Subject: Sit-stand riser for existing office desks

Hello,

We refit offices, and our clients want their staff to be able to stand at the desks they already have. Please design a riser that stands on an ordinary desk and lifts the screen and keyboard together, with a keyboard tray that slides out. We expect to sell 20,000 a year.

The desks are 750 mm deep and stand against a wall, in bays 900 mm wide. The feet must stay on the desk, and nothing may reach behind its rear edge. There is no spare socket.

The screen surface should go down to 190 mm above the desk or lower and up to at least 370 mm, and stop at any height between. The keyboard surface should be no more than 40 mm up when sitting and at least 230 mm when standing. We need 700 x 400 mm of flat space for the screen and 540 x 250 mm for keyboard and mouse. The tray should pull out at least 150 mm and, pushed in, not stand out past the front of the top.

It carries 12 kg on the top and 1.5 kg on the tray, and must not yield at one and a half times that. The top stays level within 1 degree. It must not tip forward at full height with the tray out and this load on it.

With 8 kg on it in all, changing height should take no more than 70 N by hand, and any release no more than 50 N with the fingers of one hand. Let go, and it stays put. Allow for 7,500 changes of height.

One person carries it to the desk, so keep it under 20 kg, and it must stay folded on the way.

The maker is an office-furniture shop that works in metal and board. It buys metal sections and sheet in stock sizes only, and all welding must be finished before parts reach its coating line.

Regards,
Purchasing

# The design

## What the brief asks of the frame

The top must rise at least 180 mm, from a folded height of 190 mm. The payload is 13.5 kg, or 132 N. I estimate the moving parts at 106 N, so the lift handles about 238 N. For strength I take 1.5 × 132.4 + 106 = 305 N.

The keyboard must sit almost on the desk when low, so the middle of the riser belongs to the tray. The lift has to live at the two sides.

## Lifting without columns or sliding feet

| Choice | Option at the brief's limits | Result |
|---|---|---|
| Lift | Two-piece telescopic columns: 178 mm closed under a 12 mm board, 180 mm rise | No overlap left; needs three stages |
| Lift | Crossed scissor, 500 mm legs, 12° to 35° | Rises 183 mm, but has four guided ends that slide 80 mm at each of 7,500 changes and wear |
| Lift | Two parallel arms a side | Pivots only; chosen |
| Hold | Plain springs and a toothed catch | Stops in steps, not at any height |
| Hold | Motor, about 11 W to lift 238 N by 180 mm in 4 s | Needs a socket |
| Hold | Lockable gas springs | Balance and hold at any height; chosen |

The arms are 365 mm between pivots and 170 mm apart. They swing from 16° to 70°, so the top rises 365 × (sin 70° − sin 16°) = 242 mm, from 171 to 413 mm.

The price is that the top also moves 226 mm towards the user. The base rails therefore run forward, to 656 mm overall. When low, the top overhangs them by 84 mm at the back, so the riser takes 740 mm of desk depth.

## Springs whose leverage falls with the load's

The load's lever is 365 × cos(angle): 351 mm when low, 125 mm when high. A spring fixed to the base and one arm is not the only choice. I put each spring between a spur under the rear arm and a stud on the front arm, where its own lever falls from 47 to 25 mm.

Each spring gives 500 N extended and about 650 N fully in. The pair lifts the top with:

- at 16°: 2 × 634 × 47.4 / 351 = 171 N
- at 45°: 2 × 552 × 38 / 258 = 163 N
- at 70°: 2 × 500 × 24.9 / 125 = 199 N

That balances the moving parts and about 7 kg. The springs lie 323 mm from the centre, between the tray's hangers and the arms.

Rubber buffers on the base cross member stop the descent with 4 mm of spring stroke left. The extended, end-damped springs stop the rise.

Locked at 16° under 305 N, each spring holds 305 × 351 / (2 × 47.4) = 1,130 N. Its front stud bends to 236 MPa at the shoulder, so that stud is hardened to class 8.8. The front arm, a 40 x 15 x 1.5 mm tube, is bent most near 45°, where the spring presses about 880 N square to it: 880 × 133 × 232 / 365 = 74 N·m, or about 56 MPa.

## Pivots that stay free, and a top that stays level

Eight welded studs of 11.9 mm turn in 12 mm flanged bushes, two to an arm end. Each pivot screw tightens against the stud's end, not the arm, and 0.4 mm of play on each side absorbs scatter in the frames' widths. A cross bar makes the rear arms swing together.

Bush play tilts the top most when it is low: 4 × 0.05 / (170 × sin 16°) gives 0.24°.

## Boards and tray

A 12 mm MDF top alone would sag about 3.5 mm under 12 kg across the rails, before creep. Two folded steel bearers carry it; one alone sags about 0.5 mm under that load.

The top is 813 x 545 mm with a recess 105 mm deep at the front, which uncovers more of the tray. The tray is 609 x 310 mm, 148 mm lower surface to surface, on slides with 175 mm of travel.

## Release and transport catch

A paddle under the right edge pulls both spring valves by cable. Squeezed, its tip lands on the board, so lifting by it does not pry at its screws.

For carrying, half a turn of a knob on the left rear arm puts a cam into a notched plate on the upper rail. The notch lines up only at the lowest height; elsewhere the plate's rim blocks the cam.

The catch doesn't hold the tray, whose slides run freely. For that a hook-and-loop strap, 25 mm wide and 1.6 m long, must come in the box; it isn't in the model yet. It goes round the folded riser from front to back: over the top, down across the tray's front edge, and back under the tray and the cross member. That takes about 1.25 m and leaves 0.35 m to overlap. Carried front down, the tray and its hangers, 2.6 kg, pull on it with 25 N.

## Materials and processes at 20,000 a year

| Pieces | Material | Process and what it asks |
|---|---|---|
| Top, tray | 12 mm MDF | Routed and painted; round corners for the glued ABS band |
| Base rails, arms, spurs, cross member, cross bar | S235 tube | Sawn, powder coated; rails, arms and spurs drilled in jigs, both arm pivots in one set-up |
| Upper rails | S355 tube | Sawn, drilled, powder coated |
| Bearers | S355 sheet, 2 mm | Blanked, then bent on a brake |
| Hangers; lever and seat | S235, 2 mm; DC01, 1.5 mm | Progressive dies; one thickness each |
| End plates, lugs, cable plate | S235, 5 mm | Blanked, tapped M5, because the tubes and the seat's sheet are too thin for threads |
| Index plate | S235, 4 mm | Compound die |
| Pivot and foot studs, catch bolt, knob | C10C wire | Cold headed |
| Front spring studs | 23MnB4 | Cold headed, hardened, zinc plated |
| Dial plate | Zinc | Die-cast, chromed; draft |
| Caps; catch disc | PA6; PA6-GF30 | Moulded; even walls and draft |
| Pads; buffers | Rubber | Die cut; moulded |

Gas springs, slides, bushes, cables, plugs, fasteners and the carrying strap are bought.

## Order of assembly

1. Weld and coat the steel, masking the journals. Press in bushes and plugs.
2. Join the upper rails, with their slides, to the bearers. The rear bearer's screws must go in before the front arms cover them.
3. Hang the arms, then fit the cross bar, base rails and cross member.
4. Raise the frame fully and clip on the unloaded gas springs.
5. Rivet on the hangers and screw down the tray.
6. Fit the lever to the top, screw the top down and connect the cables.
7. Lower the frame, set the catch, push the tray in and close the strap round the riser.

## Check against the brief

| Target | Verdict |
|---|---|
| 900 mm bay, 750 mm desk | Met: 813 mm wide, 740 mm deep |
| Screen surface 190 to 370 mm, any height | Met: 171 to 413 mm, stepless |
| Keyboard surface 40 and 230 mm | Met: 23 and 265 mm |
| Screen space 700 x 400 mm | Met: 813 x 440 mm behind the recess |
| Tray 540 x 250 mm, 150 mm travel, not past the top when in | Met: 609 x 310 mm, 175 mm; stows 6 mm behind the top's front corners, with 99 mm showing in the recess |
| No yield at 1.5 times the load | To be tested; the front stud and front arm worked out above hold, at 236 of 640 MPa and 56 of 235 MPa |
| Level within 1° | 0.24° from play; flex to be tested |
| No tipping | Centre of mass estimated 198 mm behind the front pads' middle; to be tested |
| 70 N by hand with 8 kg | At worst, near 40°, 184 − 162 = 22 N, plus an estimated 15 to 35 N of friction; to be tested |
| Release 50 N | Likely missed: 33 N at mid-paddle before cable friction, but the cables bend by about 300° and 350° in all, and a friction coefficient of 0.1 makes that 33 × (e^0.52 + e^0.61) / 2 = 58 N. The lever's wire pin, and the cable plate with it, must sit 17 mm below the lever's pivot, not 22 mm. That gives 45 N but pushes the valves 1.9 mm instead of 2.4 mm; the springs' maker must confirm that this opens them. Then to be tested |
| Stays put, no socket | No socket needed. Each locked spring must hold 1,130 N at one and a half times the load, as worked out above; its maker must confirm that locking force |
| Stays folded when carried | Open: the catch holds the lift, but the tray runs free until the strap is added to the product |
| Under 20 kg | Estimated 16.5 kg; to be weighed |
| 7,500 changes | To be tested |
| Stock sections, welding before coating | Welding: met, all in step 1. Tubes are 50 x 25 x 2, 40 x 15 x 1.5 and 20 x 15 x 1.5 mm, sheet 1.5, 2, 4 and 5 mm; the stockist must confirm the 40 x 15 tube in S355 |

Three more weak spots remain in the model that follows. The first two stay open until the buyer answers; the finger trap must be put right before release:

- **Effort away from the balanced load.** The full 13.5 kg needs up to about 110 N of lift, and an empty top up to about 130 N of push. The brief limits effort only at 8 kg, so I must ask whether these will do; if not, the springs' studs must be made adjustable.
- **Leaning on the tray.** At full height with the tray out, roughly 255 N on its front edge lifts the rear feet. It is not an armrest. An empty riser, 162 N centred an estimated 244 mm behind the front pads' middle, tips sooner, at 162 × 244 / 226 = 175 N. This is what sets the base rails' length: 100 mm shorter, they would lengthen the edge's lever from 226 to 326 mm, and 157 × 150 / 326 = 72 N would tip the empty riser. Leaning with a light screen is to be tested. The slides are rated for only 12 kg, or 118 N, a pair. The buyer must say what leaning force to allow for. Above about 78 N, which is what the tray and its load leave of that rating, it needs stronger slides; above 175 N, also ballast at the back or less tray travel, of which 25 mm is to spare.
- **A finger trap.** The arms on each side close to 7 mm apart at the lowest height. Their pivots must stand 245 mm apart, not 170 mm: 245 × sin 16° − 40 leaves 27.5 mm, which keeps the 25 mm finger gap of ISO 13854 when the rubber buffers squeeze. Springs, upper rails and front bearer must then be worked out anew. Left where it is, the bearer would stand about 15 mm into the lowered front arms; moved forward with longer rails, it must still leave room to set the hangers' rivets. The springs grow by about 75 mm and must clear the screws of the lower rear pivots.

design.py (build123d, millimetres) builds the pieces and their assembly, and ends with product, the parts list, where each made piece names the folder of its shop programs. Its other words: bodies: what moves as one, the first standing still; joins: how the copies of a body hold; joints: a tree, each at 0 in the pose drawn; stops: copies that meet at the end of a range; loops: pins that close a linkage; couples: gears, screws, belts and cables; cables: drawn only; order: each copy with the way it comes from, and how far; show: about six seconds of the product at work; carries: the load of its use; yearly: how many are made in a year; spec: the ratings, loads, sizes and flows of such a product. Part 1 of 2:

FILE: design.py
"""Sit-stand desk riser: a parallelogram lift, balanced and held at any height by two lockable gas springs, with a sliding keyboard tray."""
from math import acos, atan2, cos, degrees, hypot, radians, sin, tan

from build123d import *

# +x points to the user, -y to the user's left. Tubes lie along their x; round pieces stand on their z.

# Tube sections and base
TUBE_H, TUBE_W, TUBE_WALL = 40, 15, 1.5  # arms, upper rails and cross members
RAIL_H, RAIL_W, RAIL_WALL, RAIL_L = 50, 25, 2, 646  # long enough that it takes about 175 N on the tray's front edge to tip the empty riser
SEAM, RAIL_SEAMS = 0.2, (-4.5, -7)  # the lines that the tube mill leaves along arms and upper rails
RAIL_PLUG_HEAD, TUBE_PLUG_HEAD = 5, 3
RAIL_PLUG_DEEP, TUBE_PLUG_DEEP = 17, 6
PAD_L, PAD_W, PAD_T, PAD_IN = 40, 20, 4, 26
BUFFER_WALL, BUFFER_LEG = 3, 7  # a saddle on the cross member, under each rear arm
RAIL_Y = 369.5
CROSS_X, BAR_PITCH = 132, 30
SLEEVE_D = 8  # spacers that keep the cross members' screws from crushing the tubes
LUG_T = 5  # plates tapped M5

# Parallelogram
ARM, ARM_END, SPACING, REAR_X = 365, 14, 170, 297
ANGLE = 32
LOWEST = 16  # on the buffers
GAP = 5  # between an arm and its rail
BAR_AT, BAR_OFF = 160, -12.5  # cross bar, from the rear arm's upper pivot
STUD_D, COLLAR_D, LEAD_IN = 11.9, 20, 0.6  # pivot stud
END_PLAY = 0.4  # on each side of an arm, for the scatter of the frames' widths
STUD_HOLE, STUD_THREAD, DRILL_PAST = 12, 13, 3
BUSH_D, BUSH_FLANGE, BUSH_T, BUSH_L = 14, 20, 1, 7  # steel-backed bush 12 x 14
CAP_D, CAP_H, CAP_FLOOR, WASHER_T = 38, 6, 2, 1.6

# Gas springs, each from a spur under the rear arm to the front arm. Their leverage falls with the load's as the arms rise,
# so that they carry 160 to 200 N at every height: the moving parts and about 7 kg
GAS_AT, GAS_Y = 133, 323  # stud on the front arm, from its lower pivot
FOOT_AT, FOOT_DROP = 117, 46  # stud on the spur, from the rear arm's lower pivot and below its axis
SPUR_H, SPUR_ANGLE, SPUR_END = 20, 35, 12
GAS_L, GAS_STROKE, GAS_FORCE, GAS_TUBE, GAS_ROD, GAS_BODY, GAS_END, GAS_GUIDE = 210, 40, 500, 22, 10, 106, 14, 22
EYE_HOLE, EYE_T, HEAD_W, HEAD_L = 8.1, 10, 20, 40  # the tube's eye and the release head
ROCKER_AT, ROCKER_PIN, ROCKER_W = 14, 7, 8  # from the head's eye and from the rod's axis
GAS_PIN, EYE_PLAY, GAS_TIP, GAS_GROOVE, GAS_CLIP_T = 7.95, 0.3, 3.5, 7, 0.9  # journals with DIN 6799 7 clips
GAS_HEX, GAS_SPIGOT, GAS_THREAD = 14, TUBE_W - 0.2, 12
FOOT_SPIGOT, FOOT_HOLE, FOOT_COLLAR = 9.9, 10, 14

# Release lever under the right edge of the top, from its pin
LEVER_X, LEVER_Y, LEVER_DROP = 212, 389, 17
LEVER_T, LEVER_W, LEVER_L, LEVER_WEB, LEVER_SWING = 1.5, 24, 85, 10.5, 20
PADDLE_AT, FINGER_STOP = 22, 22
PIN_D, PIN_HOLE, PIN_PLAY, LEVER_PIN_L, GROOVE_D, CLIP_T = 5.95, 6.3, 0.5, 35, 5, 0.7  # 6 mm pin with a DIN 6799 5 clip
SEAT_W, SEAT_BACK, SEAT_FRONT, SEAT_SCREWS, PILOT_D, PILOT_DEEP = 31, 40, 20, (-30, 8), 3, 8
WIRE_DROP, WIRE_PITCH, WIRE_PIN, WIRE_PIN_L, CABLE_PLATE_H, ADJUSTER_L = 22, 13, 5, 28, 12, 14
SHEATH_D, SHEATH_DEEP = 5, 4.5
CABLE_X, CABLE_Z, CABLE_CLIPS, ARM_CLIP = 78, -5, (190, -150), (120, -2)  # the run under the top and down the front arms

# Dial and transport catch on the left rear arm
DIAL_D, DIAL_T, DIAL_FLOOR, CATCH_AT, TICKS = 41, 4, 1.5, 40, 24
DISC_D, DISC_T, CRANK = 24, 4, 12.5
HUB_D, HUB_L, DISC_WALL = 12, 4, 2
KNOB_D, KNOB_L, KNOB_ROUND = 9, 12, 1
KNOB_PEG, KNOB_NECK, KNOB_NECK_AT = 5, 4.2, (-2, -1)
CAM_D, CAM_T, CAM_FLAT, CATCH_D, WAVE = 24, 3.5, 8, 8, 0.7  # WAVE is the wave washer's room
KEY_FLAT, KEY_L, KEY_AIR, INDEX_T, INDEX_PLAY = 2.5, 1.5, 0.3, 4, 0.5
PEG_D, PEG_H, PEG_AT, BOSS_D = 3, 1.4, 8, 14  # stops under the disc

# Upper frame and boards, from the rear upper pivot
RISE, BOARD_T, BAND_T = 29, 12, 1.5
TOP_W, TOP_D, TOP_BACK, TOP_R = 813, 545, -30, 32
RECESS_DEEP, RECESS_IN, RECESS_OUT, RECESS_R = 105, 236, 292, 50
BEARER_X, BEARER_DROP = (132, 337), (43, 49)  # rear and front
BEARER_T, BEARER_W, BEARER_FLANGE, BEARER_WEB, BEARER_TIP = 2, 800, 32, 26, 10
LUG_W, LUG_H, LUG_PITCH, LUG_EDGE = 20, 30, 20, 7
TOP_SCREW_X, TOP_SCREW_Y, CLINCH_HOLE, SINK_D = 16, 290, 6.4, 11.4

# Slides, hangers and tray
SLIDE_H, SLIDE_L, SLIDE_DEEP, SLIDE_DH, SLIDE_T, BALL = 27, 350, 10, 19.8, 1, 3.5
SLIDE_Z, SLIDE_FRONT, SLIDE_OUT, SLIDE_TRAVEL = -9, 487, 155, 175
SLIDE_SCREWS, SLIDE_PILOT, RIVET_HOLE = (40, 215, 305), 3.3, 4.1  # the pilot is DIN 7975's for ST4.2 in sheet
HANGER_X, HANGER_L, HANGER_T, HANGER_FLANGE, HANGER_RIVETS = 419, 130, 2, 38, 62
TRAY_Z, TRAY_BACK, TRAY_D, TRAY_R = -119, 354, 310, 35
TRAY_SCREW_PITCH, TRAY_SCREW_Y = 100, 284
GLIDE_PITCH = 74  # rubber feet that keep the hangers' nuts off the desk

# What the riser carries
MONITOR_AT, KEYBOARD_AT, MOUSE_AT = (290, -42), (538, -50), (550, 168)
SCREEN_W, SCREEN_H, SCREEN_Z, CHIN = 510, 386, 74, 62

# Interference of the bushes and of the catch bolt; the bolt's knurl adds to it and is left undrawn
TIGHT = 0.05

# Worked out
SIDES = (-1, 1)
PIVOT_Z = PAD_T + RAIL_H / 2
BASE_L = RAIL_L + 2 * RAIL_PLUG_HEAD
THROW, THROW_ANGLE = hypot(GAS_AT - FOOT_AT, FOOT_DROP), degrees(atan2(FOOT_DROP, GAS_AT - FOOT_AT))  # of a spring's studs against each other
HIGHEST = degrees(acos((SPACING ** 2 + THROW ** 2 - GAS_L ** 2) / (2 * SPACING * THROW))) - THROW_ANGLE  # the gas springs are fully out
COLLAR_T, JOURNAL = GAP - BUSH_T - END_PLAY, TUBE_W + 2 * BUSH_T + CAP_FLOOR + 2 * END_PLAY
RAIL_IN = RAIL_Y - RAIL_W / 2
ARM_Y = RAIL_IN - GAP - TUBE_W / 2
ARM_IN, ARM_OUT = ARM_Y - TUBE_W / 2, ARM_Y + TUBE_W / 2
UPPER_OUT = ARM_IN - GAP
UPPER_IN = UPPER_OUT - TUBE_W
HANGER_Y = UPPER_IN - SLIDE_DEEP
TRAY_W = 2 * (HANGER_Y - HANGER_T) - 1
CROSS_L, BAR_L = 2 * (RAIL_IN - LUG_T), 2 * (ARM_IN - LUG_T)
GAS_COLLAR_T, FOOT_COLLAR_T = (ARM_IN - GAS_Y - width / 2 - EYE_PLAY for width in (HEAD_W, EYE_T))
SPUR_REACH = (FOOT_DROP - TUBE_H / 2) / sin(radians(SPUR_ANGLE))
CATCH_L = TUBE_W + WAVE + DIAL_FLOOR + DISC_T - DISC_WALL - KEY_AIR
LEVER_REST = LEVER_SWING + degrees(atan2(LEVER_WEB, LEVER_L) + acos(LEVER_DROP / hypot(LEVER_L, LEVER_WEB))) - 90  # squeezed, its tip meets the top
BALL_TRACKS = [(s * (SLIDE_H + SLIDE_DH - 2 * SLIDE_T) / 4, 5.8) for s in SIDES]
FIXED_FRONT = SLIDE_FRONT - SLIDE_OUT - SLIDE_T
TOP_SCREWS = [(x - TOP_SCREW_X, s * TOP_SCREW_Y) for x in BEARER_X for s in SIDES]
TRAY_SCREWS = [(HANGER_X + e * TRAY_SCREW_PITCH / 2, s * TRAY_SCREW_Y) for s in SIDES for e in SIDES]
LEVER_SCREWS = [(LEVER_X + x, LEVER_Y) for x in SEAT_SCREWS]
UP, DOWN = (Align.CENTER, Align.CENTER, Align.MIN), (Align.CENTER, Align.CENTER, Align.MAX)


def polar(r, angle):
    return r * cos(radians(angle)), r * sin(radians(angle))


# Holes in the tubes: x, z, diameter, and the wall (-1, 1, or 0 for both)
def sleeved(x, z, side):
    return [(x, z, 5.5, side), (x, z, SLEEVE_D + 0.2, -side)]


BASE_RAIL_HOLES = [(REAR_X + x, 0, STUD_HOLE, 1) for x in (0, SPACING)] + [h for e in SIDES for h in sleeved(CROSS_X, e * BAR_PITCH / 2, -1)]
PIVOT_HOLES = [(x, 0, BUSH_D, 0) for x in (0, ARM)]
FRONT_ARM_HOLES = PIVOT_HOLES + [(ARM - GAS_AT, 0, STUD_HOLE, 0)]
SPUR_HOLES = [(0, 0, FOOT_HOLE, 0)]


def rear_arm_holes(side):
    catch = [(CATCH_AT, 0, HUB_D + 0.3, -1), (CATCH_AT, 0, CATCH_D + 0.2, 1)] if side < 0 else []
    return PIVOT_HOLES + catch + [h for e in SIDES for h in sleeved(BAR_AT + e * BAR_PITCH / 2, BAR_OFF, side)]


def upper_rail_holes(side):
    return [(x, 0, STUD_HOLE, 0) for x in (0, SPACING)] + [(x, SLIDE_Z, SLIDE_PILOT, -side) for x in SLIDE_SCREWS]


def across(x, y, z, way):
    """A place whose z axis points along y, to the left (-1) or the right (1)."""
    return Location((x, y, z), (-90 * way, 0, 0))


def drilled(d, depth):
    """A blind hole that goes down from z = 0 and ends in the drill's point."""
    with BuildPart() as hole:
        with BuildSketch(Plane.XZ):
            Polygon((0, 0), (0, -depth - 0.3 * d), (d / 2, -depth), (d / 2, 0), align=None)
        revolve(axis=Axis.Z)
    return hole.part


# ---------------------------------------------------------------- tubes

def tube(start, end, holes=(), seams=(), h=TUBE_H, w=TUBE_W, wall=TUBE_WALL):
    with BuildPart() as part:
        with BuildSketch(Plane.YZ.offset(start)):
            RectangleRounded(w, h, 2 * wall)
            RectangleRounded(w - 2 * wall, h - 2 * wall, wall, mode=Mode.SUBTRACT)
            for side, z in seams:
                with Locations((side * w / 2, z)):
                    RegularPolygon(SEAM, 4, mode=Mode.SUBTRACT)
        extrude(amount=end - start)
        for x, z, d, side in holes:
            with Locations(across(x, side * w / 2, z, 1)):
                Cylinder(d / 2, w, mode=Mode.SUBTRACT) if side else Hole(d / 2)
    return part.part


def make_base_rail():
    return tube(RAIL_PLUG_HEAD, RAIL_PLUG_HEAD + RAIL_L, BASE_RAIL_HOLES, (), RAIL_H, RAIL_W, RAIL_WALL)


def make_cross_member():
    return tube(-CROSS_L / 2, CROSS_L / 2)


def make_cross_bar():
    return tube(-BAR_L / 2, BAR_L / 2)


def make_arm(holes):
    return tube(-ARM_END, ARM + ARM_END, holes, [(side, 0) for side in SIDES])


def make_spur():
    """From its stud; the mitred end is welded under a rear arm."""
    with BuildPart() as spur:
        add(tube(-SPUR_END, SPUR_REACH + SPUR_H, SPUR_HOLES, h=SPUR_H))
        split(bisect_by=Plane((SPUR_REACH, 0, 0), z_dir=(-sin(radians(SPUR_ANGLE)), 0, -cos(radians(SPUR_ANGLE)))))
    return spur.part


def make_upper_rail(side):
    return tube(-ARM_END, BEARER_X[1], upper_rail_holes(side), [(side, z) for z in RAIL_SEAMS])


def tapped_plate(length, width, radius, pitch):
    with BuildPart() as plate:
        with BuildSketch():
            RectangleRounded(length, width, radius)
        extrude(amount=LUG_T)
        with GridLocations(pitch, 0, 2, 1):
            Hole(5 / 2)  # M5
    return plate.part


def make_end_plate():
    return tapped_plate(TUBE_H, TUBE_W, 2 * TUBE_WALL, BAR_PITCH)


def make_bearer_lug():
    return tapped_plate(LUG_H, LUG_W, LUG_T / 2, LUG_PITCH)


def make_cable_plate():
    return tapped_plate(SEAT_W, CABLE_PLATE_H, LUG_T / 2, WIRE_PITCH)


# ---------------------------------------------------------------- boards

def top_outline():
    front = TOP_BACK + TOP_D
    with BuildSketch() as outline:
        with Locations((TOP_BACK + TOP_D / 2, 0)):
            Rectangle(TOP_D, TOP_W)
        Polygon((front, -RECESS_OUT), (front, RECESS_OUT), (front - RECESS_DEEP, RECESS_IN), (front - RECESS_DEEP, -RECESS_IN),
                align=None, mode=Mode.SUBTRACT)
        fillet([v for v in outline.vertices() if abs(v.Y) <= RECESS_OUT + 1], RECESS_R)
        fillet([v for v in outline.vertices() if abs(v.Y) > TOP_W / 2 - 1], TOP_R)
    return outline.sketch


def tray_outline():
    with BuildSketch() as outline:
        with Locations((TRAY_BACK + TRAY_D / 2, 0)):
            Rectangle(TRAY_D, TRAY_W)
        fillet(outline.vertices().group_by(Axis.X)[-1], TRAY_R)
        fillet(outline.vertices().group_by(Axis.X)[0], 8)
    return outline.sketch


def board(outline, screws, pilots=()):
    with BuildPart() as part:
        with BuildSketch():
            add(outline)
            offset(amount=-BAND_T)
        extrude(amount=BOARD_T)
        with Locations(*[(x, y, BOARD_T) for x, y in screws]):
            CounterSinkHole(5.5 / 2, SINK_D / 2, counter_sink_angle=90)
        for x, y in pilots:
            with Locations((x, y)):
                add(drilled(PILOT_D, PILOT_DEEP).mirror(Plane.XY), mode=Mode.SUBTRACT)
    return part.part


def make_top():
    return board(top_outline(), TOP_SCREWS, LEVER_SCREWS)


def make_tray():
    return board(tray_outline(), TRAY_SCREWS)


# ---------------------------------------------------------------- sheet metal

def bent(t, *middle, radius=None):
    """The section of a strip along its middle line; the inside radius is one thickness unless it is given."""
    with BuildSketch() as section:
        with BuildLine():
            FilletPolyline(*middle, radius=(radius or t) + t / 2)
        trace(line_width=t)
    return section.sketch


def bearer_web(drop):
    """The web's outline in y and z, from the top's underside: a saddle over each rail, and a gusset outside it."""
    saddle, foot, tip = TUBE_H / 2 - RISE, UPPER_OUT + LUG_W + 1, BEARER_W / 2
    with BuildSketch() as web:
        with BuildLine():
            Polyline((tip, -BEARER_TIP), (tip, 0), (0, 0), (0, -BEARER_WEB), (HANGER_Y - 30, -BEARER_WEB), (UPPER_IN - 1, saddle),
                     (UPPER_OUT + 0.3, saddle), (UPPER_OUT + 0.3, -drop), (foot, -drop))
            RadiusArc((foot, -drop), (tip, -BEARER_TIP), 55)
        make_face()
        mirror(about=Plane.YZ)
        fillet([v for v in web.vertices() if v.Y < 0 and abs(v.X) > 1], BEARER_T / 2)
    return web.sketch


def make_bearer(drop):
    t = BEARER_T
    with BuildPart() as bearer:
        with BuildSketch(Plane.XZ):
            add(bent(t, (-BEARER_FLANGE, -t / 2), (-t / 2, -t / 2), (-t / 2, -drop), radius=1.5 * t))
        extrude(amount=BEARER_W / 2, both=True)
        with BuildSketch(Plane.YZ):
            add(bearer_web(drop))
        extrude(amount=-BEARER_FLANGE, mode=Mode.INTERSECT)
        fillet(bearer.edges().filter_by(Axis.Z).group_by(Axis.X)[0], 2 * t)
        with Locations(*[(-TOP_SCREW_X, s * TOP_SCREW_Y, 0) for s in SIDES]):
            Hole(CLINCH_HOLE / 2)
        with BuildSketch(Plane.YZ):
            with Locations((0, LUG_EDGE + LUG_PITCH / 2 - drop)), GridLocations(2 * UPPER_OUT + LUG_W, LUG_PITCH, 2, 2):
                Circle(5.5 / 2)
        extrude(amount=-t, mode=Mode.SUBTRACT)
    return bearer.part


def make_hanger():
    """The left one, from the middle of its slide."""
    t, floor = HANGER_T, TRAY_Z - SLIDE_Z
    with BuildPart() as hanger:
        with BuildSketch(Plane.YZ):
            add(bent(t, (t / 2, SLIDE_H / 2), (t / 2, floor - t / 2), (HANGER_FLANGE, floor - t / 2)))
        extrude(amount=HANGER_L / 2, both=True)
        fillet(hanger.edges().filter_by(Axis.Y).group_by(Axis.Z)[-1] + hanger.edges().filter_by(Axis.Z).group_by(Axis.Y)[-1], t)
        with Locations(*[across(e * HANGER_RIVETS / 2, 0, 0, 1) for e in SIDES]):
            Hole(RIVET_HOLE / 2)
        with Locations(*[(e * TRAY_SCREW_PITCH / 2, HANGER_Y - TRAY_SCREW_Y, floor) for e in SIDES]):
            Hole(CLINCH_HOLE / 2)
    return hanger.part


def make_index_plate():
    """On the left upper rail, from the rear pivot. Its rim runs along the cam's flat and keeps the catch open; only at the lowest height
    does the cam stand at the notch, where it can be turned in."""
    rim, edge = CATCH_AT - CAM_FLAT - INDEX_PLAY, ARM_END + TUBE_PLUG_HEAD
    with BuildPart() as plate:
        with BuildSketch() as sector:
            Polygon((-edge, edge), (-edge, -edge / 2), polar(CATCH_AT, -HIGHEST - 18), (CATCH_AT, -CATCH_AT), (CATCH_AT, edge), align=None)
            Circle(rim, mode=Mode.INTERSECT)
            with Locations(polar(CATCH_AT, -LOWEST)):
                Circle(CAM_D / 2 + INDEX_PLAY, mode=Mode.SUBTRACT)
            fillet(sector.vertices().filter_by(lambda v: abs(v.Y) > 1e-6), INDEX_T / 2)
            Circle(COLLAR_D / 2 + 0.1, mode=Mode.SUBTRACT)  # centres it on the stud's collar
        extrude(amount=INDEX_T)
    return plate.part


def channel(width, web, cheek):
    """A channel along x with its web on top at z = web, cut to the cheek's outline and pierced for the lever's pin."""
    t = LEVER_T
    side, mid, rim = (width - t) / 2, web - t / 2, web - 2 * width
    with BuildPart() as part:
        with BuildSketch(Plane.YZ):
            add(bent(t, (-side, rim), (-side, mid), (side, mid), (side, rim)))
        extrude(amount=LEVER_L, both=True)
        with BuildSketch(Plane.XZ):
            add(cheek)
            Circle(PIN_HOLE / 2, mode=Mode.SUBTRACT)
        extrude(amount=width, both=True, mode=Mode.INTERSECT)
    return part.part


def make_lever():
    """A paddle; its inner cheek runs on as a stop that keeps the fingers from the arms. At rest its tail meets the seat."""
    x, z = polar(1, LEVER_REST)
    tail, low, stop = (LEVER_DROP - LEVER_T - LEVER_WEB * x) / z, -WIRE_DROP - 7, LEVER_WEB - FINGER_STOP
    with BuildSketch() as cheek:
        Polygon((-tail, LEVER_WEB), (-tail, 0), (-7, low), (7, low), (PADDLE_AT - 4, stop), (LEVER_L, stop), (LEVER_L, LEVER_WEB), align=None)
        fillet([v for v in cheek.vertices() if v.Y < LEVER_WEB], 3)
        with Locations((0, -WIRE_DROP)):
            Circle(WIRE_PIN / 2, mode=Mode.SUBTRACT)
    with BuildPart() as lever:
        add(channel(LEVER_W, LEVER_WEB, cheek.sketch))
        with Locations((PADDLE_AT, LEVER_W / 2 - 3 * LEVER_T, 0)):  # the outer cheek ends where the fingers go in
            Box(LEVER_L, LEVER_W, LEVER_L, align=(Align.MIN, Align.MIN, Align.CENTER), mode=Mode.SUBTRACT)
        corners = lever.edges().filter_by(Axis.Z).filter_by(lambda e: abs(e.center().Y - LEVER_W / 2 + 3 * LEVER_T) < 0.01)
        fillet(corners, 0.9 * LEVER_T)
    return lever.part


def make_lever_seat():
    """The sheaths press the cable plate against its cheeks' rear edges."""
    low = -WIRE_DROP - CABLE_PLATE_H / 2 - 3
    with BuildSketch() as cheek:
        Polygon((-SEAT_BACK, LEVER_DROP), (-SEAT_BACK, low), (10 - SEAT_BACK, low), (-8, -7), (8, -7), (SEAT_FRONT, 5), (SEAT_FRONT, LEVER_DROP), align=None)
        fillet([v for v in cheek.vertices() if v.Y < LEVER_DROP], 3)
    with BuildPart() as seat:
        add(channel(SEAT_W, LEVER_DROP, cheek.sketch))
        with Locations(*[(x, 0, LEVER_DROP) for x in SEAT_SCREWS]):
            Hole(4.5 / 2, LEVER_T)
    return seat.part


def make_foot_pad():
    with BuildPart() as pad:
        with BuildSketch():
            RectangleRounded(PAD_L, PAD_W, 2)
        extrude(amount=PAD_T)
    return pad.part


# ---------------------------------------------------------------- headed pieces

def tapped(d, core, depth):
    """A blind thread that goes down from z = 0."""
    with BuildPart() as hole:
        Cylinder(d / 2, depth, align=DOWN)
        add(drilled(core, depth + DRILL_PAST))
    return hole.part


def groove(z, d, clip):
    """The groove of a DIN 6799 clip that lies on z."""
    return ring(2 * d, d, clip + 0.05).moved(Pos(0, 0, z))

def ring(outside, inside, height):
    with BuildPart() as part:
        Cylinder(outside / 2, height, align=UP)
        Hole(inside / 2)
    return part.part


def make_stud(spigot):
    """A pivot stud, from the face of its rail; its spigot reaches the far wall."""
    with BuildPart() as stud:
        with Locations((0, 0, -spigot)):
            Cylinder(STUD_D / 2, spigot + COLLAR_T + JOURNAL, align=UP)
        chamfer(stud.edges().group_by(Axis.Z)[-1], LEAD_IN)
        Cylinder(COLLAR_D / 2, COLLAR_T, align=UP)
        fillet(stud.edges().filter_by(GeomType.CIRCLE).group_by(SortBy.RADIUS)[-1], 0.4)
        with Locations((0, 0, COLLAR_T + JOURNAL)):
            add(tapped(8, 6.8, STUD_THREAD), mode=Mode.SUBTRACT)
    return stud.part

def journal(z, eye):
    """The end of a gas spring's stud, from its shoulder at z."""
    clip = z + eye + 2 * EYE_PLAY
    with BuildPart() as pin:
        with Locations((0, 0, z)):
            Cylinder(GAS_PIN / 2, clip - z + GAS_TIP, align=UP)
        chamfer(pin.edges().group_by(Axis.Z)[-1], LEAD_IN)
        add(groove(clip, GAS_GROOVE, GAS_CLIP_T), mode=Mode.SUBTRACT)
    return pin.part


def make_gas_stud():
    """From the front arm's inner face. Both walls bear its spigot; a spanner holds the hexagon against the screw."""
    with BuildPart() as stud:
        Cylinder(STUD_D / 2, GAS_SPIGOT, align=DOWN)
        with BuildSketch():
            RegularPolygon(GAS_HEX / 2, 6, major_radius=False)
        extrude(amount=GAS_COLLAR_T)
        add(journal(GAS_COLLAR_T, HEAD_W))
        with Locations(Location((0, 0, -GAS_SPIGOT), (180, 0, 0))):
            add(tapped(6, 5, GAS_THREAD), mode=Mode.SUBTRACT)
    return stud.part


def make_foot_stud():
    """From the spur's inner face."""
    with BuildPart() as stud:
        Cylinder(FOOT_SPIGOT / 2, TUBE_W, align=DOWN)
        Cylinder(FOOT_COLLAR / 2, FOOT_COLLAR_T, align=UP)
        add(journal(FOOT_COLLAR_T, EYE_T))
    return stud.part


def catch_shank(d, flat, key):
    """From its end. A flat there keys the cam to the knob, and its shoulder seats in the disc and sets the wave washer's room."""
    with BuildPart() as shank:
        Cylinder(d / 2, CATCH_L, align=DOWN)
        with Locations((-flat, 0)):
            Box(d, d, key, align=(Align.MAX, Align.CENTER, Align.MAX), mode=Mode.SUBTRACT)
    return shank.part


def make_catch_bolt():
    """Its cam's flat clears the index plate; half a turn on, the round side lies in the notch."""
    with BuildPart() as bolt:
        Cylinder(CAM_D / 2, CAM_T, align=DOWN)
        split(bisect_by=Plane.YZ.offset(-CAM_FLAT))
        with Locations((0, 0, CATCH_L)):
            add(catch_shank(CATCH_D, KEY_FLAT, KEY_L))  # knurled in the disc
    return bolt.part


def make_catch_knob():
    with BuildPart() as knob:
        Cylinder(KNOB_D / 2, KNOB_L, align=UP)
        fillet(knob.edges().group_by(Axis.Z)[-1], KNOB_ROUND)
        Cylinder(KNOB_PEG / 2, DISC_T, align=DOWN)
        with Locations((0, 0, KNOB_NECK_AT[0])):  # the disc is moulded into this neck, and round a knurl below it
            add(ring(KNOB_D, KNOB_NECK, KNOB_NECK_AT[1] - KNOB_NECK_AT[0]), mode=Mode.SUBTRACT)
    return knob.part


# ---------------------------------------------------------------- moulded and die-cast pieces

def make_buffer():
    """A saddle with its back at the slope of the lowered arm; y is up from the cross member's top."""
    half, slope = TUBE_W / 2 + BUFFER_WALL, tan(radians(LOWEST))
    high = (REAR_X - CROSS_X) * slope - TUBE_H / 2 / cos(radians(LOWEST)) - TUBE_H / 2
    with BuildPart() as buffer:
        with BuildSketch() as outline:
            Polygon((-half, -BUFFER_LEG), (half, -BUFFER_LEG), (half, high - half * slope), (-half, high + half * slope), align=None)
            fillet(outline.vertices(), 1)
            with Locations((0, -TUBE_H / 2)):
                RectangleRounded(TUBE_W, TUBE_H, 2 * TUBE_WALL, mode=Mode.SUBTRACT)
        extrude(amount=TUBE_W)
    return buffer.part


def make_pivot_cap():
    r, wall = CAP_D / 2, CAP_FLOOR
    with BuildPart() as cap:
        with BuildSketch(Plane.XZ) as section:
            Polygon((6.15, 0), (10.5, 0), (10.6, CAP_H - wall), (r - wall - 0.1, CAP_H - wall), (r - wall, 0), (r, 0), (r - 0.15, CAP_H),
                    (8.6, CAP_H), (8.5, wall), (6.15, wall), align=None)
            fillet(section.vertices().filter_by(lambda v: v.Y > wall), 0.8)
            fillet(section.vertices().sort_by_distance((8.5, wall))[0], 0.5)
        revolve(axis=Axis.Z)
    return cap.part


def make_dial_plate():
    stop = degrees(acos((PEG_AT ** 2 + CRANK ** 2 - (BOSS_D + PEG_D) ** 2 / 4) / (2 * PEG_AT * CRANK)))
    with BuildPart() as plate:
        with BuildSketch() as lobes:
            with Locations((0, 0), (CATCH_AT, 0)):
                Circle(DIAL_D / 2)
            fillet(lobes.vertices().filter_by(lambda v: abs(v.Y) > 1), 5)
        extrude(amount=DIAL_T, taper=2)
        fillet(plate.faces().sort_by(Axis.Z)[-1].edges(), 0.8)
        Cylinder(BUSH_FLANGE / 2 + 0.5, BUSH_T, align=UP, mode=Mode.SUBTRACT)
        with Locations((0, 0, DIAL_T)):
            CounterBoreHole(STUD_HOLE / 2 + 0.15, 10, DIAL_T - BUSH_T - CAP_FLOOR)
            with PolarLocations(13.5, TICKS):
                Box(3, 0.6, 0.3, align=DOWN, mode=Mode.SUBTRACT)
        with Locations((CATCH_AT, 0, DIAL_T)):
            CounterBoreHole(HUB_D / 2 + 0.2, CRANK + KNOB_D / 2 + 0.5, DIAL_T - DIAL_FLOOR)
        fillet(plate.edges().filter_by_position(Axis.Z, DIAL_FLOOR, DIAL_FLOOR).sort_by(SortBy.LENGTH)[-1], 0.3)
        with Locations((CATCH_AT, 0, DIAL_FLOOR)), Locations(polar(PEG_AT, stop), polar(PEG_AT, 180 - stop)):
            Cylinder(PEG_D / 2, PEG_H, align=UP)  # the knob's boss meets one when open, the other when shut
    return plate.part


def make_catch_disc():
    with BuildPart() as disc:
        with BuildSketch() as outline:
            Circle(DISC_D / 2)
            SlotCenterPoint((CRANK / 2, 0), (CRANK, 0), KNOB_D)
            fillet(outline.vertices().filter_by(lambda v: abs(v.Y) > 1 and abs(hypot(v.X, v.Y) - DISC_D / 2) < 0.01), 1)
        extrude(amount=DISC_T, taper=1)
        with BuildSketch() as coring:
            Circle(DISC_D / 2 - DISC_WALL)
            Circle(HUB_D / 2, mode=Mode.SUBTRACT)
            with Locations((CRANK, 0)):
                Circle(BOSS_D / 2, mode=Mode.SUBTRACT)
            fillet(coring.vertices().filter_by(lambda v: abs(v.Y) > 1), 1)
        extrude(amount=DISC_T - DISC_WALL, mode=Mode.SUBTRACT)
        fillet(disc.edges().filter_by_position(Axis.Z, DISC_T - DISC_WALL, DISC_T - DISC_WALL), 0.5)
        Cone(HUB_D / 2 - 0.1, HUB_D / 2, HUB_L, align=DOWN)
        with Locations((0, 0, DISC_T - DISC_WALL)):
            add(catch_shank(CATCH_D - TIGHT, KEY_FLAT + 0.1, KEY_L + KEY_AIR), mode=Mode.SUBTRACT)
        with Locations((CRANK, 0, DISC_T)):
            add(make_catch_knob(), mode=Mode.SUBTRACT)
    return disc.part


# ---------------------------------------------------------------- bought parts

def screw(d, length, head_d, head_h, key):
    """A button-head screw; the shank points to -z."""
    with BuildPart() as part:
        with BuildSketch(Plane.XZ):
            with BuildLine():
                Polyline((0.3 * head_d, head_h), (0, head_h), (0, -length), (d / 2, -length), (d / 2, 0), (head_d / 2, 0), (head_d / 2, 0.15 * head_h))
                RadiusArc((head_d / 2, 0.15 * head_h), (0.3 * head_d, head_h), -0.55 * head_d)
            make_face()
        revolve(axis=Axis.Z)
        with BuildSketch(Plane.XY.offset(head_h)):
            RegularPolygon(key / 2, 6, major_radius=False)
        extrude(amount=-0.6 * head_h, mode=Mode.SUBTRACT)
    return part.part


def make_board_screw():
    """ISO 10642 M5 x 16."""
    with BuildPart() as part:
        Cylinder(5 / 2, 16, align=DOWN)
        Cone(5 / 2, 11.2 / 2, 3.1, align=DOWN)
        with BuildSketch():
            RegularPolygon(3 / 2, 6, major_radius=False)
        extrude(amount=-2, mode=Mode.SUBTRACT)
    return part.part


def make_clinch_nut():
    with BuildPart() as nut:
        Cylinder(8.7 / 2, 2, align=UP)
        Cylinder(CLINCH_HOLE / 2, 0.9, align=DOWN)
        Hole(5 / 2)
    return nut.part


def make_hanger_rivet():
    """A solid rivet 4 x 3, as set."""
    grip = SLIDE_T + HANGER_T
    with BuildPart() as rivet:
        with BuildSketch(Plane.XZ):
            with BuildLine():
                RadiusArc((0, 2.4), (3.5, 0), 3.76)
                Polyline((3.5, 0), (2, 0), (2, -grip), (3.5, -grip))
                RadiusArc((3.5, -grip), (0, -grip - 2.4), 3.76)
                Line((0, -grip - 2.4), (0, 2.4))
            make_face()
        revolve(axis=Axis.Z)
    return rivet.part


def e_clip(d, outside, t):
    with BuildPart() as clip:
        add(ring(outside, d, t))
        with Locations((outside / 2, 0)):
            Box(outside, 0.82 * d, 2 * t, mode=Mode.SUBTRACT)
    return clip.part


def make_lever_pin():
    with BuildPart() as pin:
        Cylinder(10 / 2, 2, align=DOWN)
        Cylinder(PIN_D / 2, LEVER_PIN_L, align=UP)
        add(groove(SEAT_W + PIN_PLAY, GROOVE_D, CLIP_T), mode=Mode.SUBTRACT)
    return pin.part


def make_glide():
    with BuildPart() as glide:
        Cone(8.4 / 2, 10 / 2, 3, align=DOWN)
    return glide.part


def make_bush():
    with BuildPart() as bush:
        Cylinder((BUSH_D + TIGHT) / 2, BUSH_L - BUSH_T, align=DOWN)
        Cylinder(BUSH_FLANGE / 2, BUSH_T, align=UP)
        Hole(12 / 2)
    return bush.part


def plug(h, w, wall, head, deep, ribs):
    """A ribbed plug for a tube that ends at z = 0 and runs down from it; its ribs are drawn squeezed."""
    def section(inset, *heights):
        with BuildSketch(*[Plane.XY.offset(z) for z in heights]) as sketch:
            RectangleRounded(h - 2 * inset, w - 2 * inset, max(2 * wall - inset, 0.5))
        return sketch.sketch
    with BuildPart() as part:
        extrude(section(0, 0), amount=head)
        fillet(part.faces().sort_by(Axis.Z)[-1].edges(), 0.4 * head)
        extrude(section(wall + 1.2, -deep), amount=deep)
        extrude(section(wall, *[-deep * (k + 1) / (ribs + 0.6) for k in range(ribs)]), amount=0.9)
        extrude(section(wall + 2.8, -deep), amount=deep, mode=Mode.SUBTRACT)
    return part.part


def spring_pin(d, length):
    """ISO 8752, drawn closed in its hole; it runs down from z = 0."""
    with BuildPart() as pin:
        Cylinder(d / 2, length, align=DOWN)
        chamfer(pin.edges().filter_by(GeomType.CIRCLE), d / 5, d / 10)
        Hole(0.3 * d)
        Box(0.6, d, length, align=(Align.CENTER, Align.MAX, Align.MAX), mode=Mode.SUBTRACT)
    return pin.part


def make_adjuster():
    """A hollow M5 screw that seats a sheath, with its lock ring on z = 0."""
    with BuildPart() as adjuster:
        Cylinder(5 / 2, 2 * (LUG_T + 3))
        Cylinder(10 / 2, 3, align=UP)
        with Locations((0, 0, ADJUSTER_L)):
            Cylinder(8 / 2, 8, align=DOWN)
            CounterBoreHole(2 / 2, SHEATH_D / 2 + 0.1, SHEATH_DEEP)
    return adjuster.part


def make_cable_clip():
    with BuildPart() as clip:
        Box(16, 16, 1.5, align=DOWN)
        with BuildSketch(Plane.XZ), Locations((0, CABLE_Z)):
            Circle(-CABLE_Z - 0.8)
            Circle(SHEATH_D / 2, mode=Mode.SUBTRACT)
            Rectangle(0.7 * SHEATH_D, SHEATH_D, align=(Align.CENTER, Align.MAX), mode=Mode.SUBTRACT)
        extrude(amount=5, both=True)
    return clip.part


def edge_band(outline):
    with BuildPart() as band:
        extrude(outline, amount=BOARD_T)
        fillet(band.faces().filter_by(Plane.XY).edges(), 0.75 * BAND_T)
        with BuildSketch():
            add(outline)
            offset(amount=-BAND_T)
        extrude(amount=BOARD_T, mode=Mode.SUBTRACT)
    return band.part


def make_gas_tube():
    """The spring lies along x from the tube's eye, fully out; its pins run along z."""
    end = GAS_END + GAS_BODY
    with BuildPart() as part:
        with Locations(Plane.YZ.offset(GAS_END)):
            Cylinder(GAS_TUBE / 2, GAS_BODY, align=UP)
        fillet(part.edges().filter_by(GeomType.CIRCLE), 1.5)
        with Locations(Plane.YZ.offset(end)):
            Hole(GAS_ROD / 2 + 0.05, GAS_GUIDE)
        with Locations(Plane.YZ.offset(end - GAS_GUIDE)):
            Cylinder(GAS_TUBE / 2 - 1.5, GAS_BODY - GAS_GUIDE - 6, align=DOWN, mode=Mode.SUBTRACT)
        with BuildSketch():
            Circle(9)
            Rectangle(GAS_END + 1, 12, align=(Align.MIN, Align.CENTER))
            Circle(EYE_HOLE / 2, mode=Mode.SUBTRACT)
        extrude(amount=EYE_T / 2, both=True)
    return part.part


def make_gas_rod():
    """Piston, rod, jam nut and release head, with an ear that seats the sheath."""
    piston, neck, from_neck = GAS_END + GAS_BODY - GAS_GUIDE, GAS_L - HEAD_L, (Align.MIN, Align.CENTER, Align.CENTER)
    with BuildPart() as part:
        with Locations((neck, 0)):
            Box(HEAD_L + 9, GAS_TUBE, HEAD_W, align=from_neck)
        fillet(part.edges().filter_by(Axis.Z).group_by(Axis.X)[-1], 8)
        with Locations((GAS_L - ROCKER_AT - 11, 0)):
            Box(17, GAS_TUBE, ROCKER_W + 0.6, align=from_neck, mode=Mode.SUBTRACT)
        with Locations((GAS_L, 0)):
            Hole(EYE_HOLE / 2)
        with Locations((GAS_L - ROCKER_AT, -ROCKER_PIN)):
            Hole(4.1 / 2)
        with Locations((neck, WIRE_DROP - ROCKER_PIN)):
            Box(6, 10, 10, align=from_neck)
        with Locations(Location((neck, WIRE_DROP - ROCKER_PIN, 0), (0, -90, 0))):
            CounterBoreHole(2 / 2, SHEATH_D / 2 + 0.1, SHEATH_DEEP, 6)
        with BuildSketch(Plane.YZ.offset(neck)):
            RegularPolygon(17 / 2, 6, major_radius=False)
        extrude(amount=-5)
        with Locations(Plane.YZ.offset(piston)):
            Cylinder(GAS_ROD / 2, neck - piston, align=UP)
            Cylinder(GAS_TUBE / 2 - 1.6, 8, align=DOWN)
    return part.part


def make_gas_rocker():
    """From its pin."""
    with BuildPart() as rocker:
        with Locations((0, WIRE_DROP / 2)):
            Box(4, WIRE_DROP + 7, ROCKER_W)
        Cylinder(4 / 2, HEAD_W)
        with Locations(Plane.YZ), Locations((ROCKER_PIN, 0)):
            Cylinder(3 / 2, 8.5, align=DOWN)
    return rocker.part


def slide_member(height, web, lip, turned, length, holes):
    """One channel of a ball slide; its front end is at x = 0, and the hanger lies on z = 0."""
    t, way = SLIDE_T, 1 if lip > web else -1
    with BuildPart() as member:
        with BuildSketch(Plane.YZ):
            with Locations((0, (web + lip) / 2)):
                RectangleRounded(height, abs(lip - web), t)
                Rectangle(height - 2 * t, abs(lip - web) - 2 * t, mode=Mode.SUBTRACT)
            with Locations((0, lip - way * t / 2)):
                Rectangle(height - 2 * t - 2 * turned, t, mode=Mode.SUBTRACT)
            with Locations(*BALL_TRACKS):
                Circle(BALL / 2 + (0 if turned else 0.05), mode=Mode.SUBTRACT)
        extrude(amount=-length)
        with Locations(*[(-x, 0) for x in holes]):
            Hole(4.3 / 2)
    return member.part


def make_slide_outer():
    """The moving member."""
    rivets = [SLIDE_FRONT - HANGER_X + e * HANGER_RIVETS / 2 for e in SIDES]
    with BuildPart() as outer:
        add(slide_member(SLIDE_H, 0, SLIDE_DEEP - 0.8, 1.5, SLIDE_L, rivets + [64]))
        with BuildSketch(Plane.YZ.offset(4 - SLIDE_L)):
            with Locations(*BALL_TRACKS):
                Circle(BALL / 2)
        extrude(amount=SLIDE_L - SLIDE_TRAVEL - 12)
        Box(SLIDE_T, SLIDE_H / 2, SLIDE_DEEP, align=(Align.MAX, Align.CENTER, Align.MIN))  # end stop
        with Locations((FIXED_FRONT - SLIDE_FRONT - SLIDE_T - SLIDE_TRAVEL + SLIDE_OUT, 0, 0)), GridLocations(0, 13.5, 1, 2):
            Box(SLIDE_T, 2.5, 4, align=(Align.MAX, Align.CENTER, Align.MIN))  # tabs that end the opening
        with BuildSketch():
            with Locations((-55, 0)):
                SlotOverall(10, 4.3, rotation=90)
            with Locations((-rivets[0], 0)):
                SlotOverall(10, 4.3)
            with Locations(*[(x - SLIDE_FRONT, 0) for x in SLIDE_SCREWS[1:]]):
                Circle(10 / 2)  # give access to the fixed member's screws
        extrude(amount=SLIDE_T, mode=Mode.SUBTRACT)
    return outer.part


def make_slide_inner():
    """The fixed member."""
    with BuildPart() as inner:
        add(slide_member(SLIDE_DH, SLIDE_DEEP, 3.2, 0, SLIDE_L - 3, [FIXED_FRONT - x for x in SLIDE_SCREWS]))
        with Locations((0, 0, SLIDE_DEEP)), GridLocations(0, 13.5, 1, 2):
            Box(SLIDE_T, 2.5, SLIDE_DEEP - 2, align=(Align.MAX, Align.CENTER, Align.MAX))  # tabs that meet the moving member's
    return inner.part


def make_monitor():
    with BuildPart() as monitor:
        with BuildSketch(Plane.XZ):
            with BuildLine():
                FilletPolyline((38, 1.5), (-142, 1.5), (-38, 270), radius=28)
            trace(line_width=3)
        extrude(amount=90, both=True)
        with BuildSketch() as foot:
            Polygon((38, -86), (38, 86), (-142, 62), (-142, -62), align=None)
            fillet(foot.vertices().group_by(Axis.X)[-1], 15)
        extrude(amount=SCREEN_H, mode=Mode.INTERSECT)
        for x, shrink in ((0, 0), (-5, 0), (-42, 270)):
            with BuildSketch(Plane.YZ.offset(x)), Locations((0, SCREEN_Z + SCREEN_H / 2)):
                RectangleRounded(SCREEN_W - shrink, SCREEN_H - shrink, 14)
        loft(ruled=True)
        add(make_screen(), mode=Mode.SUBTRACT)
    return monitor.part


def make_screen():
    with BuildPart() as screen:
        with BuildSketch(Plane.YZ), Locations((0, SCREEN_Z + SCREEN_H / 2)):
            RectangleRounded(SCREEN_W, SCREEN_H, 14)
        extrude(amount=-1.5)
        split(bisect_by=Plane.XY.offset(SCREEN_Z + CHIN))
    return screen.part


def make_keyboard():
    deep, wide, front, back, pitch = 136, 284, 4, 18, 19.5
    with BuildPart() as keyboard:
        with BuildSketch(Plane.XZ) as wedge:
            Polygon((-deep / 2, 0), (deep / 2, 0), (deep / 2, front), (-deep / 2, back), align=None)
            fillet(wedge.vertices().group_by(Axis.X)[0], 7)
        extrude(amount=wide / 2, both=True)
        with BuildSketch(Plane((0, 0, (front + back) / 2), (0, 1, 0), (back - front, 0, deep))):
            with Locations((0, -6)), GridLocations(pitch, pitch, 14, 6):
                Rectangle(18, 18)
            with Locations((-pitch / 2, -6 - 2.5 * pitch)):
                Rectangle(4 * pitch, 18)  # space bar
        extrude(amount=0.8, taper=65)
        with Locations(across(back / 2 - deep / 2, -wide / 2, back / 2, -1)):
            Hole(12 / 2, 1)  # battery cap
    return keyboard.part


def make_mouse():
    with BuildPart() as mouse:
        with Locations((0, 0, 5)):
            add(Solid.make_sphere(1).transform_geometry(Matrix([[57, 0, 0, 0], [0, 29, 0, 0], [0, 0, 17, 0]])))
        split(bisect_by=Plane.XY)
    return mouse.part


# ---------------------------------------------------------------- places

REACH, LIFT = polar(ARM, ANGLE)
UPPER = Pos(REAR_X - REACH, 0, PIVOT_Z + LIFT)
REAR = UPPER * Rot(0, ANGLE, 0)
FRONT = Pos(SPACING, 0, 0) * REAR
FLIP, BACK, LENGTHWISE, END_ON = Rot(180, 0, 0), Rot(0, 0, 180), Rot(0, 0, 90), Rot(0, 90, 0)
ENDS = (BACK, Pos())
# Pivots 1 to 4 below and 5 to 8 above: left rear, left front, right rear, right front; z points from the rail to the arm
PIVOTS = ([across(REAR_X + x, s * RAIL_IN, PIVOT_Z, -s) for s in SIDES for x in (0, SPACING)]
          + [UPPER * across(x, s * UPPER_OUT, 0, s) for s in SIDES for x in (0, SPACING)])
CROSS, BAR = Pos(CROSS_X, 0, PIVOT_Z), REAR * Pos(BAR_AT, 0, BAR_OFF) * Rot(0, 90, 0)
FOOT = REAR * Pos(ARM - FOOT_AT, 0, -FOOT_DROP)
GAS_STUDS = [FRONT * across(ARM - GAS_AT, s * ARM_IN, 0, -s) for s in SIDES]
FOOT_STUDS = [FOOT * across(0, s * ARM_IN, 0, -s) for s in SIDES]
GAS_TOPS, GAS_FEET = ([(p * Pos(0, 0, ARM_IN - GAS_Y)).position for p in studs] for studs in (GAS_STUDS, FOOT_STUDS))
GAS_LINE = GAS_TOPS[0] - GAS_FEET[0]
GAS_TUBES = [Plane(foot, GAS_LINE, (0, -1, 0)).location for foot in GAS_FEET]
GAS_RODS = [p * Pos(GAS_LINE.length - GAS_L, 0, 0) for p in GAS_TUBES]
ROCKERS = [p * Pos(GAS_L - ROCKER_AT, -ROCKER_PIN, 0) for p in GAS_RODS]
ARM_CLIPS = [FRONT * across(ARM_CLIP[0], s * ARM_IN, ARM_CLIP[1], s) * LENGTHWISE for s in SIDES]
CATCH = REAR * across(CATCH_AT, -ARM_OUT, 0, -1)
SEAT = UPPER * Pos(LEVER_X, LEVER_Y, RISE - LEVER_DROP)
LEVER = SEAT * Rot(0, LEVER_REST, 0)
CABLE_PLATE = SEAT * Pos(-SEAT_BACK, 0, -WIRE_DROP) * Rot(0, -90, 0) * LENGTHWISE
ADJUSTERS = [CABLE_PLATE * Pos(s * WIRE_PITCH / 2, 0, LUG_T) for s in SIDES]
LEVER_PIN = SEAT * across(0, SEAT_W / 2, 0, -1)
LUGS = [UPPER * Pos(x - BEARER_T, s * (UPPER_OUT + LUG_W / 2), RISE - drop + LUG_EDGE + LUG_PITCH / 2) * Rot(0, -90, 0)
        for x, drop in zip(BEARER_X, BEARER_DROP) for s in SIDES]
TOP, TRAY = UPPER * Pos(0, 0, RISE), UPPER * Pos(0, 0, TRAY_Z)

BOARD_SCREWS = [TOP * Pos(x, y) for x, y in TOP_SCREWS] + [TRAY * Pos(x, y) for x, y in TRAY_SCREWS]

if __name__ == "__main__":
    rail_plug = plug(RAIL_H, RAIL_W, RAIL_WALL, RAIL_PLUG_HEAD, RAIL_PLUG_DEEP, 4)
    tube_plug = plug(TUBE_H, TUBE_W, TUBE_WALL, TUBE_PLUG_HEAD, TUBE_PLUG_DEEP, 2)

    base_rail, base_stud, upper_stud, front_arm = make_base_rail(), make_stud(RAIL_W - RAIL_WALL), make_stud(TUBE_W), make_arm(FRONT_ARM_HOLES)
    pad, end_plate, bearer_lug, spur, glide = make_foot_pad(), make_end_plate(), make_bearer_lug(), make_spur(), make_glide()
    bush, cap, nut, hanger = make_bush(), make_pivot_cap(), make_clinch_nut(), make_hanger()
    gas_stud, foot_stud, stud_clip = make_gas_stud(), make_foot_stud(), e_clip(GAS_GROOVE, 14, GAS_CLIP_T)
    gas_tube, gas_rod, gas_rocker = make_gas_tube(), make_gas_rod(), make_gas_rocker()
    buffer, adjuster, cable_clip, thrust_washer = make_buffer(), make_adjuster(), make_cable_clip(), ring(BUSH_FLANGE, 12.3, CAP_FLOOR)
    slide_outer, slide_inner, rivet = make_slide_outer(), make_slide_inner(), make_hanger_rivet()
    m8, m6, board_screw, tapping_screw = screw(8, 12, 14, 4.4, 5), screw(6, 12, 10.5, 3.3, 4), make_board_screw(), screw(4.2, 9.5, 8, 3.5, 2.5)
    m5 = {length: screw(5, length, 9.5, 2.75, 3) for length in (8, 25, 35)}
    washer, large_washer, nylon_washer = ring(16, 8.4, WASHER_T), ring(18, 6.4, WASHER_T), ring(12, 6.4, WASHER_T)
    head = Pos(0, 0, COLLAR_T + JOURNAL + WASHER_T)
    assembly = Compound(children=[
        *[Pos(0, s * RAIL_Y, PIVOT_Z) * Rot(90 + 90 * s, 0, 0) * base_rail for s in SIDES],  # Base rail
        *[Pos(BASE_L / 2, s * RAIL_Y, PIVOT_Z) * turn * Pos(RAIL_L / 2, 0, 0) * END_ON * rail_plug for s in SIDES for turn in ENDS],  # Rail plug
        *[Pos(x, s * RAIL_Y, 0) * pad for s in SIDES for x in (PAD_IN, BASE_L - PAD_IN)],  # Foot pad
        *[p * base_stud for p in PIVOTS[:4]],  # Base stud
        CROSS * LENGTHWISE * make_cross_member(),  # Cross member-1
        *[CROSS * across(0, s * ARM_Y + TUBE_W / 2, TUBE_H / 2, -1) * buffer for s in SIDES],  # Buffer
        BAR * LENGTHWISE * make_cross_bar(),  # Cross bar-1
        *[p * across(0, s * l / 2, 0, s) * LENGTHWISE * end_plate for p, l in ((CROSS, CROSS_L), (BAR, BAR_L)) for s in SIDES],  # End plate
        *[CROSS * across(0, s * (RAIL_IN + RAIL_W), e * BAR_PITCH / 2, s) * m5[35] for s in SIDES for e in SIDES],  # Rail screw
        *[BAR * across(0, s * ARM_OUT, e * BAR_PITCH / 2, s) * m5[25] for s in SIDES for e in SIDES],  # Bar screw
        *[CROSS * across(0, s * RAIL_IN, e * BAR_PITCH / 2, s) * ring(SLEEVE_D, 5.3, RAIL_W - RAIL_WALL) for s in SIDES for e in SIDES],  # Rail sleeve
        *[BAR * across(0, s * ARM_IN, e * BAR_PITCH / 2, s) * ring(SLEEVE_D, 5.3, TUBE_W - TUBE_WALL) for s in SIDES for e in SIDES],  # Bar sleeve
        *[FOOT * Pos(0, s * ARM_Y, 0) * Rot(0, -SPUR_ANGLE, 0) * spur for s in SIDES],  # Spur
        *[p * foot_stud for p in FOOT_STUDS],  # Foot stud
        REAR * Pos(0, -ARM_Y, 0) * make_arm(rear_arm_holes(-1)),  # Left rear arm-1
        REAR * Pos(0, ARM_Y, 0) * make_arm(rear_arm_holes(1)),  # Right rear arm-1
        *[FRONT * Pos(0, s * ARM_Y, 0) * Rot(90 + 90 * s, 0, 0) * front_arm for s in SIDES],  # Front arm
        *[p * Pos(ARM / 2, s * ARM_Y, 0) * turn * Pos(ARM / 2 + ARM_END, 0, 0) * END_ON * tube_plug for s in SIDES for p in (REAR, FRONT) for turn in ENDS],  # Tube plug
        *[UPPER * Pos(0, s * (UPPER_IN + TUBE_W / 2), 0) * end * END_ON * tube_plug for s in SIDES for end in (BACK * Pos(ARM_END, 0, 0), Pos(BEARER_X[1], 0, 0))],  # Tube plug
        UPPER * across(0, -UPPER_OUT, 0, -1) * make_index_plate(),  # Index plate-1
        *[p * face * bush for p in PIVOTS for face in (Pos(0, 0, GAP) * FLIP, Pos(0, 0, GAP + TUBE_W))],  # Bush
        *[p * Pos(0, 0, GAP + TUBE_W + BUSH_T) * cap for p in PIVOTS[1:4:2] + PIVOTS[5:]],  # Pivot cap
        *[p * Pos(0, 0, GAP + TUBE_W + BUSH_T) * thrust_washer for p in PIVOTS[:4:2]],  # Thrust washer
        *[p * Pos(0, 0, COLLAR_T + JOURNAL) * washer for p in PIVOTS[:4] + PIVOTS[5:]],  # Pivot washer
        *[p * head * m8 for p in PIVOTS[:4] + PIVOTS[5:]],  # Pivot screw
        PIVOTS[4] * Pos(0, 0, COLLAR_T + JOURNAL) * washer,  # Dial washer-1
        PIVOTS[4] * head * m8,  # Dial screw-1
        CATCH * Pos(-CATCH_AT, 0, 0) * make_dial_plate(),  # Dial plate-1
        CATCH * Pos(0, 0, DIAL_FLOOR) * make_catch_disc(),  # Catch disc-1
        CATCH * Pos(CRANK, 0, DIAL_FLOOR + DISC_T) * make_catch_knob(),  # Catch knob-1
        CATCH * Pos(0, 0, -TUBE_W - WAVE) * make_catch_bolt(),  # Catch bolt-1
        CATCH * Pos(0, 0, -TUBE_W - 0.6) * ring(16, 8.4, 0.5),  # Wave washer-1
        *[p * gas_stud for p in GAS_STUDS],  # Gas stud
        *[FRONT * across(ARM - GAS_AT, s * ARM_OUT, 0, s) * large_washer for s in SIDES],  # Stud washer
        *[FRONT * across(ARM - GAS_AT, s * (ARM_OUT + WASHER_T), 0, s) * m6 for s in SIDES],  # Stud screw
        *[p * gas_tube for p in GAS_TUBES],  # Gas spring tube
        *[p * gas_rod for p in GAS_RODS],  # Gas spring rod
        *[p * gas_rocker for p in ROCKERS],  # Gas spring rocker
        *[p * Pos(0, 0, ARM_IN - GAS_Y + eye / 2 + EYE_PLAY) * stud_clip for studs, eye in ((FOOT_STUDS, EYE_T), (GAS_STUDS, HEAD_W)) for p in studs],  # Stud clip
        LEVER_PIN * Pos(0, 0, SEAT_W + PIN_PLAY) * e_clip(GROOVE_D, 11, CLIP_T),  # Clip-1
        UPPER * Pos(0, -UPPER_IN - TUBE_W / 2, 0) * make_upper_rail(-1),  # Left upper rail-1
        UPPER * Pos(0, UPPER_IN + TUBE_W / 2, 0) * make_upper_rail(1),  # Right upper rail-1
        *[p * upper_stud for p in PIVOTS[4:]],  # Upper stud
        *[p * bearer_lug for p in LUGS],  # Bearer lug
        TOP * Pos(BEARER_X[0], 0, 0) * make_bearer(BEARER_DROP[0]),  # Rear bearer-1
        TOP * Pos(BEARER_X[1], 0, 0) * make_bearer(BEARER_DROP[1]),  # Front bearer-1
        *[p * Pos(e * LUG_PITCH / 2, 0, -BEARER_T) * FLIP * m5[8] for p in LUGS for e in SIDES],  # Bearer screw
        TOP * make_top(),  # Top-1
        TOP * edge_band(top_outline()),  # Top edge band-1
        TRAY * make_tray(),  # Tray-1
        TRAY * edge_band(tray_outline()),  # Tray edge band-1
        *[p * Pos(0, 0, BOARD_T) * board_screw for p in BOARD_SCREWS],  # Board screw
        *[p * Pos(0, 0, -BEARER_T) * FLIP * nut for p in BOARD_SCREWS],  # Clinch nut
        SEAT * make_lever_seat(),  # Lever seat-1
        CABLE_PLATE * make_cable_plate(),  # Cable plate-1
        *[p * adjuster for p in ADJUSTERS],  # Cable adjuster
        *[p * cable_clip for p in [TOP * Pos(CABLE_X, y) for y in CABLE_CLIPS] + ARM_CLIPS],  # Cable clip
        LEVER * make_lever(),  # Lever-1
        LEVER * across(0, WIRE_PIN_L / 2, -WIRE_DROP, 1) * spring_pin(WIRE_PIN, WIRE_PIN_L),  # Wire pin-1
        LEVER_PIN * make_lever_pin(),  # Lever pin-1
        *[SEAT * across(0, s * (LEVER_W / 2 + 0.2), 0, s) * nylon_washer for s in SIDES],  # Lever washer
        *[TOP * Pos(x, y, -LEVER_T) * FLIP * tapping_screw for x, y in LEVER_SCREWS],  # Seat screw
        *[UPPER * across(FIXED_FRONT, s * HANGER_Y, SLIDE_Z, s) * slide_inner for s in SIDES],  # Slide inner
        *[UPPER * across(SLIDE_FRONT, s * HANGER_Y, SLIDE_Z, s) * slide_outer for s in SIDES],  # Slide outer
